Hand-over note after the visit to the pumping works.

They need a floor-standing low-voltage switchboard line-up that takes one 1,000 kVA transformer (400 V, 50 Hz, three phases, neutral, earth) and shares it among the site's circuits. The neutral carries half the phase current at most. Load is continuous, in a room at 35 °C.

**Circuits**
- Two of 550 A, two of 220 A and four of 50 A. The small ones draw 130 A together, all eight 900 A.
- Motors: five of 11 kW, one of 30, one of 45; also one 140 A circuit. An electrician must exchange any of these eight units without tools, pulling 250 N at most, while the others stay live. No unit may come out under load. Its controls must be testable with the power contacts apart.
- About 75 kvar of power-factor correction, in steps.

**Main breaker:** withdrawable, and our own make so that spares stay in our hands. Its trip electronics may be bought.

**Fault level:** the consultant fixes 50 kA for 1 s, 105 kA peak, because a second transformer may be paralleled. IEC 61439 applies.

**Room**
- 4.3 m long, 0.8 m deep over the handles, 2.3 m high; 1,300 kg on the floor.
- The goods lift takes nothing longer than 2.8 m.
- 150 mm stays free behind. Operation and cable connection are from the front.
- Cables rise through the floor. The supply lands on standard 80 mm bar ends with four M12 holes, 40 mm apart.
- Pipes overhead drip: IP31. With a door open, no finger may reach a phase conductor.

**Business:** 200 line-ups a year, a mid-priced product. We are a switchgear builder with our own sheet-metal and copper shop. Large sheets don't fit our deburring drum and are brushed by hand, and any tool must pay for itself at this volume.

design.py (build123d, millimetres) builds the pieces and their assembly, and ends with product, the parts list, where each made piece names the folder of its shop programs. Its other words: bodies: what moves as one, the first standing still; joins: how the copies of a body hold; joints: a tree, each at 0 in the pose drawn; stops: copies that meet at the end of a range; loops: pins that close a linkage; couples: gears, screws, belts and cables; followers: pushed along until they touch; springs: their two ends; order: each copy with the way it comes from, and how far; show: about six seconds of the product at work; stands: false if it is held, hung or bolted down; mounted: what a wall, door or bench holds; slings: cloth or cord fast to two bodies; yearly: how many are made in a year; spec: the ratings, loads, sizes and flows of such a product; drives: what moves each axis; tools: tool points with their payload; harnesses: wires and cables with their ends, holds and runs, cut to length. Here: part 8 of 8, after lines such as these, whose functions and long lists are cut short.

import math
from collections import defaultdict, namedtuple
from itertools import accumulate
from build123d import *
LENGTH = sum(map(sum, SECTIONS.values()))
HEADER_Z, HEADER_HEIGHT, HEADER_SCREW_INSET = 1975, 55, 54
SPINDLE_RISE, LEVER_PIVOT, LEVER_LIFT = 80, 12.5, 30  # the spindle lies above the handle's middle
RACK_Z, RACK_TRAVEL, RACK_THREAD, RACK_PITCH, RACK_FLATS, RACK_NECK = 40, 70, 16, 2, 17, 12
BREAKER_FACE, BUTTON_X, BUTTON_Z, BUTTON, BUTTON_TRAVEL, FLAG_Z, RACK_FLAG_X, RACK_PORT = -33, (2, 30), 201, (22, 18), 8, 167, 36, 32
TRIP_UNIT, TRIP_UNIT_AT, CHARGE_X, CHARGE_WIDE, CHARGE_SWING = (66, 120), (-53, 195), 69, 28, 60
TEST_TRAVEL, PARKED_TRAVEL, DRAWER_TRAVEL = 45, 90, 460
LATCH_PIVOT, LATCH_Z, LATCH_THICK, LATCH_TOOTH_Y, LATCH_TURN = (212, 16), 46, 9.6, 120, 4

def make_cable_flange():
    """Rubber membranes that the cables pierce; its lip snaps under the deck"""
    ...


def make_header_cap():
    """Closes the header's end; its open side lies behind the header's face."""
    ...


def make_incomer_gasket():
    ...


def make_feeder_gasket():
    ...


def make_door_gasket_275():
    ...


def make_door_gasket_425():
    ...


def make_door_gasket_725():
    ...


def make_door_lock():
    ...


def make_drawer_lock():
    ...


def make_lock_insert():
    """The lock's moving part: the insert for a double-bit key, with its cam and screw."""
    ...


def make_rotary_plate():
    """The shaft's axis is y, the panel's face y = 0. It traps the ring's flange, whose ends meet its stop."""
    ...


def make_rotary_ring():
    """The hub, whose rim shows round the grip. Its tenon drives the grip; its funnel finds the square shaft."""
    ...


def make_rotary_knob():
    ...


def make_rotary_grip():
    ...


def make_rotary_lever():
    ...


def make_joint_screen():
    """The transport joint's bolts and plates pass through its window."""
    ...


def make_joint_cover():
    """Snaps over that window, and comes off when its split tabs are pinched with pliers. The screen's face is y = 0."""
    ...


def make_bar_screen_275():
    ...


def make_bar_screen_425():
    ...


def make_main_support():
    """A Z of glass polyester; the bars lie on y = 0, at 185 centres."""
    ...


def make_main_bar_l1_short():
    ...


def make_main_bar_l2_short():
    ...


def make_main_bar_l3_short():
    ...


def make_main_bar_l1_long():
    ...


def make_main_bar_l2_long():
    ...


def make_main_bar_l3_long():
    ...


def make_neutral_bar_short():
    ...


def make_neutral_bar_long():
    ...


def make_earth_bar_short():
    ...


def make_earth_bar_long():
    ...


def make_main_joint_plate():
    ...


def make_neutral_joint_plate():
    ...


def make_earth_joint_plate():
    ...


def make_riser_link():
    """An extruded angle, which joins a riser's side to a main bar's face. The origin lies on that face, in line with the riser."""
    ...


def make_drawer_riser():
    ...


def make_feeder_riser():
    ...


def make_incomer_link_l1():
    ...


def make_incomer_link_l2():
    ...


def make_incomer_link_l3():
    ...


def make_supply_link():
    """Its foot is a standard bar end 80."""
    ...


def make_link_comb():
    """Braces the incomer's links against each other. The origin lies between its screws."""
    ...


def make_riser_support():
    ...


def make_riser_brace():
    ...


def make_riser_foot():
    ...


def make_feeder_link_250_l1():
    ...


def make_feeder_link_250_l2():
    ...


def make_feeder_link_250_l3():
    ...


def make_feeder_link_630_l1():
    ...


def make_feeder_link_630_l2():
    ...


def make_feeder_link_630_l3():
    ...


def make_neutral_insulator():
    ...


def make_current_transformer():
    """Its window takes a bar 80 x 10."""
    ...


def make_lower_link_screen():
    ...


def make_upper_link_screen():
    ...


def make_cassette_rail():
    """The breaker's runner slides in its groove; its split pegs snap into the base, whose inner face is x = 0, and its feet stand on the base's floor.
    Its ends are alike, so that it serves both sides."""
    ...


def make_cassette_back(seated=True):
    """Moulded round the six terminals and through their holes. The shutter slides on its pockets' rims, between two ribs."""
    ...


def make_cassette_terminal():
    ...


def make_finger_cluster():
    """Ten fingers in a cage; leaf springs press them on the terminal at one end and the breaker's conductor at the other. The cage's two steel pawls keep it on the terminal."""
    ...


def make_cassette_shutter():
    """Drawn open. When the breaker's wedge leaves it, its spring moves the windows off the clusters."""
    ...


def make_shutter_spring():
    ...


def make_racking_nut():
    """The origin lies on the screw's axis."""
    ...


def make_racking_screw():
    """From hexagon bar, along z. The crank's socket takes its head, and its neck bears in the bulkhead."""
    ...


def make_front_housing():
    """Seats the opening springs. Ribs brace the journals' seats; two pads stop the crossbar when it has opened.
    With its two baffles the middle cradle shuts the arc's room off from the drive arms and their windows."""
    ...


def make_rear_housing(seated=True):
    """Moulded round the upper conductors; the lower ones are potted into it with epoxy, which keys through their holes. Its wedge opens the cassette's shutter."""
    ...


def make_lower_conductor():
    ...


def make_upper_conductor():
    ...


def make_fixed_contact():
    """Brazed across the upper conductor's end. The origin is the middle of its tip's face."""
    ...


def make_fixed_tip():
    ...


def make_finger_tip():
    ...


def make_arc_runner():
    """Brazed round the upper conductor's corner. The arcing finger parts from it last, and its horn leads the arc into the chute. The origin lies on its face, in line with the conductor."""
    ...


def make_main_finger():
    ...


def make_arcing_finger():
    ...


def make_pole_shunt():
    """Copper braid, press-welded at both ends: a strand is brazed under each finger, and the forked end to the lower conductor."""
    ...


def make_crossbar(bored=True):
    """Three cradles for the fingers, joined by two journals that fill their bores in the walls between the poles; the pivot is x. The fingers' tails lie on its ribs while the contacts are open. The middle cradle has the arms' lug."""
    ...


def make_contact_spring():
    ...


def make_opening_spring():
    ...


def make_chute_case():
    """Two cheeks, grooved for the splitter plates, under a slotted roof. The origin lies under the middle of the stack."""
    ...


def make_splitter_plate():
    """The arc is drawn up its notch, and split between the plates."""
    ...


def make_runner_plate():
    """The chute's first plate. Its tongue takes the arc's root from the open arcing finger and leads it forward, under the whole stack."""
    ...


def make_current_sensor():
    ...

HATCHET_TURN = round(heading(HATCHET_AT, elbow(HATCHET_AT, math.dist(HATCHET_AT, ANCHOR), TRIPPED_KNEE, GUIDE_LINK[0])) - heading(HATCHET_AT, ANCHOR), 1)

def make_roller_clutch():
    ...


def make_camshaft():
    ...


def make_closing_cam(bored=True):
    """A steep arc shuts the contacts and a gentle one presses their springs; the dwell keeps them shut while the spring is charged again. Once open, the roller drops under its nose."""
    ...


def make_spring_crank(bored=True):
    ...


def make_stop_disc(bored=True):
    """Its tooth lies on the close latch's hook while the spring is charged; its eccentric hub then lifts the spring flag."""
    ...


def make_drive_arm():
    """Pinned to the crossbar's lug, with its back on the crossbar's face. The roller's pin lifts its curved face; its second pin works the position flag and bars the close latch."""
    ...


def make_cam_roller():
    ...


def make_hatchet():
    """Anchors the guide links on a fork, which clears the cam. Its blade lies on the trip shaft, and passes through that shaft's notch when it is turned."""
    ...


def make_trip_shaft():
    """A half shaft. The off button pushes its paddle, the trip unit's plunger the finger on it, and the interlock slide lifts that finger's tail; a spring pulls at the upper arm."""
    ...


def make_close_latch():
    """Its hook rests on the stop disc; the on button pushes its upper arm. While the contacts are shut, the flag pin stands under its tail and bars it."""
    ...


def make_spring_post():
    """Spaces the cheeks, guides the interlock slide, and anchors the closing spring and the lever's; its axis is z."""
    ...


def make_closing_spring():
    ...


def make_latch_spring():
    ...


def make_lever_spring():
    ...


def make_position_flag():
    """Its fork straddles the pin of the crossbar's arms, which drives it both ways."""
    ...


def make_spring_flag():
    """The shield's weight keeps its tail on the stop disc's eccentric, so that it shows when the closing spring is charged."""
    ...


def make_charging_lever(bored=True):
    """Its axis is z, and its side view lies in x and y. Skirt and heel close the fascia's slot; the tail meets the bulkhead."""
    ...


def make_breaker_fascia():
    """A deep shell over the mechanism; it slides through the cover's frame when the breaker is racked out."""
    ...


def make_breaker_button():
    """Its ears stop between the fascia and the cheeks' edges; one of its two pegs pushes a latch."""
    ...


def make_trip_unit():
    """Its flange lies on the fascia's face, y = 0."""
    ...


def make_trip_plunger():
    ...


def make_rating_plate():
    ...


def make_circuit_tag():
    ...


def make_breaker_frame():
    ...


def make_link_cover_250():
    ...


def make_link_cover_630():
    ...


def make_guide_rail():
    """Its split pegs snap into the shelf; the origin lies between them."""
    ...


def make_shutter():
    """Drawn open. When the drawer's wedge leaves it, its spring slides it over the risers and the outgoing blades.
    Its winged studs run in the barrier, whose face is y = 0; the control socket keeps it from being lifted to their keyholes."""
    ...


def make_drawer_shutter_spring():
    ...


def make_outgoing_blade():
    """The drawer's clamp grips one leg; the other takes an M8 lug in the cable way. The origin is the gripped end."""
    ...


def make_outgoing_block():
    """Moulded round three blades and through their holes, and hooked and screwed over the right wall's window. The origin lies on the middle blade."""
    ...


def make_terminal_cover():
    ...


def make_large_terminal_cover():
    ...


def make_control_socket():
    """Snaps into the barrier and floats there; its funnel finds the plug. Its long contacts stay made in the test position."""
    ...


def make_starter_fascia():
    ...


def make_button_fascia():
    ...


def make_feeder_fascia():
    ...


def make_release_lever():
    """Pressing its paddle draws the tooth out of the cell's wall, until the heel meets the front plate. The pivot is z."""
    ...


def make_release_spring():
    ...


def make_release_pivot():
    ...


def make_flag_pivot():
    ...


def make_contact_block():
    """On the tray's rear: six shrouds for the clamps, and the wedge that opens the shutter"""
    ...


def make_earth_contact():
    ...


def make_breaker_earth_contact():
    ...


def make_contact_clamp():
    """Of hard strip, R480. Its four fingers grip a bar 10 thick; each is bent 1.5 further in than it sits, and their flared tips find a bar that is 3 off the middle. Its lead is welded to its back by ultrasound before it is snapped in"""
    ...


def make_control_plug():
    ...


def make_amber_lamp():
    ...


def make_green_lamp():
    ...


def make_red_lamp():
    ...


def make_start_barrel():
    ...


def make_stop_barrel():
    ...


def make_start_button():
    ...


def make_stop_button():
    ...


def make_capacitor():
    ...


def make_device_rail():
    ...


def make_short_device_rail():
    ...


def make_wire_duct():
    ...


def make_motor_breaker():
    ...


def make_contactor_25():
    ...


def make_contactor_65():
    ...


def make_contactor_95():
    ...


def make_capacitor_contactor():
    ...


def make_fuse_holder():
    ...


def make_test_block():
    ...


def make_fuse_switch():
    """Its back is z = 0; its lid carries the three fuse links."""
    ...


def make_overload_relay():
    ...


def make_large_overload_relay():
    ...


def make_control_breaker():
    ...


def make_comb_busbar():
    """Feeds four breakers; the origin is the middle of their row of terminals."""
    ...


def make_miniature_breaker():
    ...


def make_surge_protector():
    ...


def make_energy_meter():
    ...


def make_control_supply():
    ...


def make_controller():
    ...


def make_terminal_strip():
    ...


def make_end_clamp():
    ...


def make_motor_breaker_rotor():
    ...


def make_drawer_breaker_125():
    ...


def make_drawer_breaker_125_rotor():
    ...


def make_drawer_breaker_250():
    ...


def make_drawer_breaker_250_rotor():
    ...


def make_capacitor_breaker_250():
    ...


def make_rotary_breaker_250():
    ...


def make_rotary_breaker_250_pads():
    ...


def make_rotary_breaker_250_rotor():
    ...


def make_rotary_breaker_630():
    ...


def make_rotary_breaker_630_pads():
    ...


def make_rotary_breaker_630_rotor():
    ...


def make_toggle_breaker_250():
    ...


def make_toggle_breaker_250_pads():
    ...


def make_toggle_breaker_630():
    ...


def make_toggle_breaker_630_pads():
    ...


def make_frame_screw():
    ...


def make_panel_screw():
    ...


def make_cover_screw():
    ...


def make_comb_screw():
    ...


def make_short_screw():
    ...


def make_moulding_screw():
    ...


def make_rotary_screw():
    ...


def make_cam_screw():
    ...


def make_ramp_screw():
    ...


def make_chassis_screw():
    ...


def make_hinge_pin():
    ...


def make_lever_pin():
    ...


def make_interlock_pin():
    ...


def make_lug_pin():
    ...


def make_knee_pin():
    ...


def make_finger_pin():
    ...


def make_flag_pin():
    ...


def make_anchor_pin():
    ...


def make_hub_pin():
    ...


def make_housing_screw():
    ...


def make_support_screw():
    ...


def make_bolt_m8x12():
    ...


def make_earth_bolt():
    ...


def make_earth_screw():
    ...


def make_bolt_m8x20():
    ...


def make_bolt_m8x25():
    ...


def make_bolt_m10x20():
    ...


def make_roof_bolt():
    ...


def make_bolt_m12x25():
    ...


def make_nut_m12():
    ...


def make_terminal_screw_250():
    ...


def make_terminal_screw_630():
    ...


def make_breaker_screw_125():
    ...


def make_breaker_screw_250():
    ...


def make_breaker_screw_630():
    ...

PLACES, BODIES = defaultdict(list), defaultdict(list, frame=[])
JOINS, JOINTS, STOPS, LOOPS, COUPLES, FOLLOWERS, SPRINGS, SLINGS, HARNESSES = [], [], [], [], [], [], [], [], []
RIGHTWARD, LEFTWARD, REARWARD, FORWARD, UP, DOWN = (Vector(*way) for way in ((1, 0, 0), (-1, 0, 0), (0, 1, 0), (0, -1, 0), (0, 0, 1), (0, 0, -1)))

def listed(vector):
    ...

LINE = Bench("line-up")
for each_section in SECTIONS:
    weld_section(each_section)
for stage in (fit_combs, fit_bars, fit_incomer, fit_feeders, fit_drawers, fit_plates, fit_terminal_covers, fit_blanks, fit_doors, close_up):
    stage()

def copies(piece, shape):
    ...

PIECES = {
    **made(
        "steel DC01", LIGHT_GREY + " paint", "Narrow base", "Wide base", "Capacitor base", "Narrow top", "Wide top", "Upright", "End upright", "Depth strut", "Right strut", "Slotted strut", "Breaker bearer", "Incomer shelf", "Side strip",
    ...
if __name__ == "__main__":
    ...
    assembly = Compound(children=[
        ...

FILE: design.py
        *copies("Rotary plate", make_rotary_plate()),  # Rotary plate
        *copies("Rotary knob", make_rotary_knob()),  # Rotary knob
        *copies("Rotary grip", make_rotary_grip()),  # Rotary grip
        *copies("Rotary lever", make_rotary_lever()),  # Rotary lever
        *copies("Release lever", make_release_lever()),  # Release lever
        *copies("Rotary ring", make_rotary_ring()),  # Rotary ring
        *copies("Header cap", make_header_cap()),  # Header cap
        *copies("Guide rail", make_guide_rail()),  # Guide rail
        *copies("Cassette rail", make_cassette_rail()),  # Cassette rail
        *copies("Starter fascia", make_starter_fascia()),  # Starter fascia
        *copies("Button fascia", make_button_fascia()),  # Button fascia
        *copies("Feeder fascia", make_feeder_fascia()),  # Feeder fascia
        *copies("Contact block", make_contact_block()),  # Contact block
        *copies("Outgoing block", make_outgoing_block()),  # Outgoing block
        *copies("Shutter", make_shutter()),  # Shutter
        *copies("Cassette shutter", make_cassette_shutter()),  # Cassette shutter
        *copies("Bar screen 425", make_bar_screen_425()),  # Bar screen 425
        *copies("Bar screen 275", make_bar_screen_275()),  # Bar screen 275
        *copies("Joint screen", make_joint_screen()),  # Joint screen
        *copies("Lower link screen", make_lower_link_screen()),  # Lower link screen
        *copies("Upper link screen", make_upper_link_screen()),  # Upper link screen
        *copies("Joint cover", make_joint_cover()),  # Joint cover
        *copies("Link cover 630", make_link_cover_630()),  # Link cover 630
        *copies("Link cover 250", make_link_cover_250()),  # Link cover 250
        *copies("Terminal cover", make_terminal_cover()),  # Terminal cover
        *copies("Large terminal cover", make_large_terminal_cover()),  # Large terminal cover
        *copies("Riser support", make_riser_support()),  # Riser support
        *copies("Riser brace", make_riser_brace()),  # Riser brace
        *copies("Riser foot", make_riser_foot()),  # Riser foot

        *copies("Crossbar", make_crossbar()),  # Crossbar
        *copies("Chute case", make_chute_case()),  # Chute case
        *copies("Link comb", make_link_comb()),  # Link comb
        *copies("Main bar L1 short", make_main_bar_l1_short()),  # Main bar L1 short
        *copies("Main bar L2 short", make_main_bar_l2_short()),  # Main bar L2 short
        *copies("Main bar L3 short", make_main_bar_l3_short()),  # Main bar L3 short
        *copies("Neutral bar short", make_neutral_bar_short()),  # Neutral bar short
        *copies("Earth bar short", make_earth_bar_short()),  # Earth bar short
        *copies("Main bar L1 long", make_main_bar_l1_long()),  # Main bar L1 long
        *copies("Main bar L2 long", make_main_bar_l2_long()),  # Main bar L2 long
        *copies("Main bar L3 long", make_main_bar_l3_long()),  # Main bar L3 long
        *copies("Neutral bar long", make_neutral_bar_long()),  # Neutral bar long
        *copies("Earth bar long", make_earth_bar_long()),  # Earth bar long
        *copies("Feeder riser", make_feeder_riser()),  # Feeder riser
        *copies("Drawer riser", make_drawer_riser()),  # Drawer riser
        *copies("Incomer link L3", make_incomer_link_l3()),  # Incomer link L3
        *copies("Incomer link L2", make_incomer_link_l2()),  # Incomer link L2
        *copies("Incomer link L1", make_incomer_link_l1()),  # Incomer link L1
        *copies("Feeder link 630 L1", make_feeder_link_630_l1()),  # Feeder link 630 L1
        *copies("Feeder link 630 L2", make_feeder_link_630_l2()),  # Feeder link 630 L2
        *copies("Feeder link 630 L3", make_feeder_link_630_l3()),  # Feeder link 630 L3
        *copies("Feeder link 250 L1", make_feeder_link_250_l1()),  # Feeder link 250 L1
        *copies("Feeder link 250 L2", make_feeder_link_250_l2()),  # Feeder link 250 L2
        *copies("Feeder link 250 L3", make_feeder_link_250_l3()),  # Feeder link 250 L3
        *copies("Main joint plate", make_main_joint_plate()),  # Main joint plate
        *copies("Neutral joint plate", make_neutral_joint_plate()),  # Neutral joint plate
        *copies("Earth joint plate", make_earth_joint_plate()),  # Earth joint plate
        *copies("Riser link", make_riser_link()),  # Riser link
        *copies("Supply link", make_supply_link()),  # Supply link
        *copies("Outgoing blade", make_outgoing_blade()),  # Outgoing blade
        *copies("Cassette terminal", make_cassette_terminal()),  # Cassette terminal
        *copies("Lower conductor", make_lower_conductor()),  # Lower conductor
        *copies("Upper conductor", make_upper_conductor()),  # Upper conductor
        *copies("Fixed contact", make_fixed_contact()),  # Fixed contact
        *copies("Main finger", make_main_finger()),  # Main finger
        *copies("Contact clamp", make_contact_clamp()),  # Contact clamp
        *copies("Earth contact", make_earth_contact()),  # Earth contact
        *copies("Breaker earth contact", make_breaker_earth_contact()),  # Breaker earth contact
        *copies("Release spring", make_release_spring()),  # Release spring
        *copies("Shutter spring", make_shutter_spring()),  # Shutter spring
        *copies("Drawer shutter spring", make_drawer_shutter_spring()),  # Drawer shutter spring
        *copies("Contact spring", make_contact_spring()),  # Contact spring
        *copies("Opening spring", make_opening_spring()),  # Opening spring
        *copies("Closing spring", make_closing_spring()),  # Closing spring
        *copies("Latch spring", make_latch_spring()),  # Latch spring
        *copies("Lever spring", make_lever_spring()),  # Lever spring
        *copies("Incomer gasket", make_incomer_gasket()),  # Incomer gasket
        *copies("Feeder gasket", make_feeder_gasket()),  # Feeder gasket
        *copies("Door gasket 425", make_door_gasket_425()),  # Door gasket 425
        *copies("Door gasket 725", make_door_gasket_725()),  # Door gasket 725
        *copies("Door gasket 275", make_door_gasket_275()),  # Door gasket 275
        *copies("Drive arm", make_drive_arm()),  # Drive arm
        *copies("Splitter plate", make_splitter_plate()),  # Splitter plate
        *copies("Runner plate", make_runner_plate()),  # Runner plate
        *copies("Spring post", make_spring_post()),  # Spring post
        *copies("Racking screw", make_racking_screw()),  # Racking screw
        *copies("Racking nut", make_racking_nut()),  # Racking nut
        *copies("Camshaft", make_camshaft()),  # Camshaft
        *copies("Cam roller", make_cam_roller()),  # Cam roller
        *copies("Closing cam", make_closing_cam()),  # Closing cam
        *copies("Spring crank", make_spring_crank()),  # Spring crank
        *copies("Stop disc", make_stop_disc()),  # Stop disc
        *copies("Hatchet", make_hatchet()),  # Hatchet
        *copies("Trip shaft", make_trip_shaft()),  # Trip shaft
        *copies("Close latch", make_close_latch()),  # Close latch
        *copies("Charging lever", make_charging_lever()),  # Charging lever
        *copies("Fixed tip", make_fixed_tip()),  # Fixed tip
        *copies("Finger tip", make_finger_tip()),  # Finger tip
        *copies("Arc runner", make_arc_runner()),  # Arc runner
        *copies("Arcing finger", make_arcing_finger()),  # Arcing finger
        *copies("Cassette back", make_cassette_back()),  # Cassette back
        *copies("Front housing", make_front_housing()),  # Front housing
        *copies("Rear housing", make_rear_housing()),  # Rear housing
        *copies("Breaker fascia", make_breaker_fascia()),  # Breaker fascia
        *copies("Breaker button", make_breaker_button()),  # Breaker button
        *copies("Position flag", make_position_flag()),  # Position flag
        *copies("Spring flag", make_spring_flag()),  # Spring flag
        *copies("Finger cluster", make_finger_cluster()),  # Finger cluster
        *copies("Current sensor", make_current_sensor()),  # Current sensor
        *copies("Roller clutch", make_roller_clutch()),  # Roller clutch
        *copies("Trip unit", make_trip_unit()),  # Trip unit
        *copies("Trip plunger", make_trip_plunger()),  # Trip plunger
        *copies("Rating plate", make_rating_plate()),  # Rating plate
        *copies("Circuit tag", make_circuit_tag()),  # Circuit tag
        *copies("Knee pin", make_knee_pin()),  # Knee pin
        *copies("Finger pin", make_finger_pin()),  # Finger pin
        *copies("Pole shunt", make_pole_shunt()),  # Pole shunt
        *copies("Housing screw", make_housing_screw()),  # Housing screw
        *copies("Lug pin", make_lug_pin()),  # Lug pin
        *copies("Hub pin", make_hub_pin()),  # Hub pin
        *copies("Anchor pin", make_anchor_pin()),  # Anchor pin
        *copies("Flag pin", make_flag_pin()),  # Flag pin
        *copies("Breaker frame", make_breaker_frame()),  # Breaker frame
        *copies("Rotary breaker 630", make_rotary_breaker_630()),  # Rotary breaker 630
        *copies("Rotary breaker 630 pads", make_rotary_breaker_630_pads()),  # Rotary breaker 630 pads
        *copies("Rotary breaker 630 rotor", make_rotary_breaker_630_rotor()),  # Rotary breaker 630 rotor
        *copies("Rotary breaker 250", make_rotary_breaker_250()),  # Rotary breaker 250
        *copies("Rotary breaker 250 pads", make_rotary_breaker_250_pads()),  # Rotary breaker 250 pads
        *copies("Rotary breaker 250 rotor", make_rotary_breaker_250_rotor()),  # Rotary breaker 250 rotor
        *copies("Toggle breaker 630", make_toggle_breaker_630()),  # Toggle breaker 630
        *copies("Toggle breaker 630 pads", make_toggle_breaker_630_pads()),  # Toggle breaker 630 pads
        *copies("Toggle breaker 250", make_toggle_breaker_250()),  # Toggle breaker 250
        *copies("Toggle breaker 250 pads", make_toggle_breaker_250_pads()),  # Toggle breaker 250 pads
        *copies("Drawer breaker 250", make_drawer_breaker_250()),  # Drawer breaker 250
        *copies("Drawer breaker 250 rotor", make_drawer_breaker_250_rotor()),  # Drawer breaker 250 rotor
        *copies("Drawer breaker 125", make_drawer_breaker_125()),  # Drawer breaker 125
        *copies("Drawer breaker 125 rotor", make_drawer_breaker_125_rotor()),  # Drawer breaker 125 rotor
        *copies("Capacitor breaker 250", make_capacitor_breaker_250()),  # Capacitor breaker 250
        *copies("Motor breaker", make_motor_breaker()),  # Motor breaker
        *copies("Motor breaker rotor", make_motor_breaker_rotor()),  # Motor breaker rotor
        *copies("Contactor 25", make_contactor_25()),  # Contactor 25
        *copies("Contactor 65", make_contactor_65()),  # Contactor 65
        *copies("Contactor 95", make_contactor_95()),  # Contactor 95
        *copies("Capacitor contactor", make_capacitor_contactor()),  # Capacitor contactor
        *copies("Fuse holder", make_fuse_holder()),  # Fuse holder
        *copies("Fuse switch", make_fuse_switch()),  # Fuse switch
        *copies("Test block", make_test_block()),  # Test block
        *copies("Overload relay", make_overload_relay()),  # Overload relay
        *copies("Large overload relay", make_large_overload_relay()),  # Large overload relay
        *copies("Control breaker", make_control_breaker()),  # Control breaker
        *copies("Comb busbar", make_comb_busbar()),  # Comb busbar
        *copies("Miniature breaker", make_miniature_breaker()),  # Miniature breaker
        *copies("Surge protector", make_surge_protector()),  # Surge protector
        *copies("Energy meter", make_energy_meter()),  # Energy meter
        *copies("Control supply", make_control_supply()),  # Control supply
        *copies("Controller", make_controller()),  # Controller
        *copies("Terminal strip", make_terminal_strip()),  # Terminal strip
        *copies("Device rail", make_device_rail()),  # Device rail
        *copies("Short device rail", make_short_device_rail()),  # Short device rail
        *copies("End clamp", make_end_clamp()),  # End clamp
        *copies("Wire duct", make_wire_duct()),  # Wire duct
        *copies("Capacitor", make_capacitor()),  # Capacitor
        *copies("Current transformer", make_current_transformer()),  # Current transformer
        *copies("Main support", make_main_support()),  # Main support
        *copies("Neutral insulator", make_neutral_insulator()),  # Neutral insulator
        *copies("Cable flange", make_cable_flange()),  # Cable flange
        *copies("Control plug", make_control_plug()),  # Control plug
        *copies("Control socket", make_control_socket()),  # Control socket
        *copies("Amber lamp", make_amber_lamp()),  # Amber lamp
        *copies("Green lamp", make_green_lamp()),  # Green lamp
        *copies("Red lamp", make_red_lamp()),  # Red lamp
        *copies("Start barrel", make_start_barrel()),  # Start barrel
        *copies("Start button", make_start_button()),  # Start button
        *copies("Stop barrel", make_stop_barrel()),  # Stop barrel
        *copies("Stop button", make_stop_button()),  # Stop button
        *copies("Door lock", make_door_lock()),  # Door lock
        *copies("Drawer lock", make_drawer_lock()),  # Drawer lock
        *copies("Lock insert", make_lock_insert()),  # Lock insert
        *copies("Panel screw", make_panel_screw()),  # Panel screw
        *copies("Cover screw", make_cover_screw()),  # Cover screw
        *copies("Hinge pin", make_hinge_pin()),  # Hinge pin
        *copies("Lever pin", make_lever_pin()),  # Lever pin
        *copies("Interlock pin", make_interlock_pin()),  # Interlock pin
        *copies("Release pivot", make_release_pivot()),  # Release pivot
        *copies("Flag pivot", make_flag_pivot()),  # Flag pivot
        *copies("Bolt M8x12", make_bolt_m8x12()),  # Bolt M8x12
        *copies("Bolt M8x20", make_bolt_m8x20()),  # Bolt M8x20
        *copies("Bolt M8x25", make_bolt_m8x25()),  # Bolt M8x25
        *copies("Bolt M10x20", make_bolt_m10x20()),  # Bolt M10x20
        *copies("Bolt M12x25", make_bolt_m12x25()),  # Bolt M12x25
        *copies("Terminal screw 250", make_terminal_screw_250()),  # Terminal screw 250
        *copies("Terminal screw 630", make_terminal_screw_630()),  # Terminal screw 630
        *copies("Roof bolt", make_roof_bolt()),  # Roof bolt
        *copies("Earth bolt", make_earth_bolt()),  # Earth bolt
        *copies("Earth screw", make_earth_screw()),  # Earth screw
        *copies("Nut M12", make_nut_m12()),  # Nut M12
        *copies("Frame screw", make_frame_screw()),  # Frame screw
        *copies("Comb screw", make_comb_screw()),  # Comb screw
        *copies("Short screw", make_short_screw()),  # Short screw
        *copies("Moulding screw", make_moulding_screw()),  # Moulding screw
        *copies("Rotary screw", make_rotary_screw()),  # Rotary screw
        *copies("Support screw", make_support_screw()),  # Support screw
        *copies("Cam screw", make_cam_screw()),  # Cam screw
        *copies("Chassis screw", make_chassis_screw()),  # Chassis screw
        *copies("Ramp screw", make_ramp_screw()),  # Ramp screw
        *copies("Breaker screw 125", make_breaker_screw_125()),  # Breaker screw 125
        *copies("Breaker screw 250", make_breaker_screw_250()),  # Breaker screw 250
        *copies("Breaker screw 630", make_breaker_screw_630()),  # Breaker screw 630
    ])

product = {
    "name": "Low-voltage switchgear line-up",
    "yearly": 200,
    "pieces": PIECES,
    "bodies": BODIES,
    "joins": JOINS,
    "joints": JOINTS,
    "stops": STOPS,
    "loops": LOOPS,
    "couples": COUPLES,
    "followers": FOLLOWERS,
    "springs": SPRINGS,
    "slings": SLINGS,
    "drives": [{"joint": "trip plunger", "by": ["Trip unit-1", "Trip plunger-1"], "rated": 40, "peak": 60, "speed": 800, "brake": False}],
    # Supply: 400 V 50 Hz 1600 A, by the site's cables to the supply links, through the current transformers and the air breaker to the main bars.
    # Fixed feeders: risers, copper links, two 630 A and two 250 A breakers; a 160 A fuse switch and 50 mm2 wires feed four 63 A breakers.
    # Capacitors: 50 mm2 from the main bars to a 200 A breaker, 16 mm2 to four 63 A breakers, 10 mm2 through a contactor to each 25 kvar can (36 A).
    # Drawers: risers, clamps, breaker, contactor, overload relay, clamps and outgoing blades; 4, 16, 25 and 50 mm2 for 22, 55, 85 and 160 A.
    # Auxiliaries: 25 mm2 from the main bars to 32 A fuses, the surge protector and a 6 A breaker; 1.5 mm2 to the meter and the control supply.
    # Control: 24 V DC 5 A from that supply, by the harness "signals" to the step coils and to each drawer's socket, plug, coil and lamps.
    # Sensors: three transformers 1600/5 reach the meter through the test block; the air breaker's own sensors power its trip unit and plunger.
    "harnesses": HARNESSES,
    "order": LINE.steps,
    "stands": False,
    "mounted": ["Narrow base-1", "Wide base-1", "Capacitor base-1", "Wide base-2", "Narrow base-2"],
    "show": [
        {"move": {"trip plunger": BUTTON_TRAVEL, "drawer 3 switch": 90, "drawer 6 switch": 90, "feeder 2 switch": 90, "wide door lock": 90, "end door lock": 90}, "seconds": 0.8},
        {"move": {"hatchet": HATCHET_TURN, "drawer 3 release": LATCH_TURN, "drawer 6 release": LATCH_TURN, "feeder lock 2": 90, "wide door lever": LEVER_LIFT, "end door lever": LEVER_LIFT}, "seconds": 0.6},
        {"move": {"charging lever": CHARGE_SWING, "camshaft": CHARGE_SWING, "drawer 3": TEST_TRAVEL, "drawer 6": TEST_TRAVEL, "wide door handle": 90, "end door handle": 90}, "seconds": 1},
        {"move": {"charging lever": 0, "drawer 3": 280, "drawer 6": PARKED_TRAVEL, "feeder door 2": 100, "wide door": 100, "end door": 100}, "seconds": 2.3},
        {"move": {"racking screw": 360 * RACK_TRAVEL / RACK_PITCH}, "seconds": 1.5, "steady": True},
    ],
    "spec": {
        "volts": 400, "amps": 1600, "hz": 50, "ka": 50, "bil_kv": 8, "watts_lost": 1800, "cooling": "AN", "ip": "IP31",
        "grams": 1100000,
        "size": [LENGTH, None, HEADER_Z + HEADER_HEIGHT],
        "mates": [
            ["Device rail-1", "DIN rail"], ["Short device rail-1", "DIN rail"], ["Miniature breaker-1", "DIN foot"], ["Supply link-1", "bar end 80"],
            ["Neutral bar short-1", "bar end 60"], ["Current transformer-1", "CT window 80"], ["Starter fascia-1", "22 mm hole"], ["Green lamp-1", "22 mm device"],
        ],
        "swap": {"pull": listed(FORWARD), "grip": "Rotary knob-1", "release": "drawer 3 release", "live": True, "tools": False},
    },
}
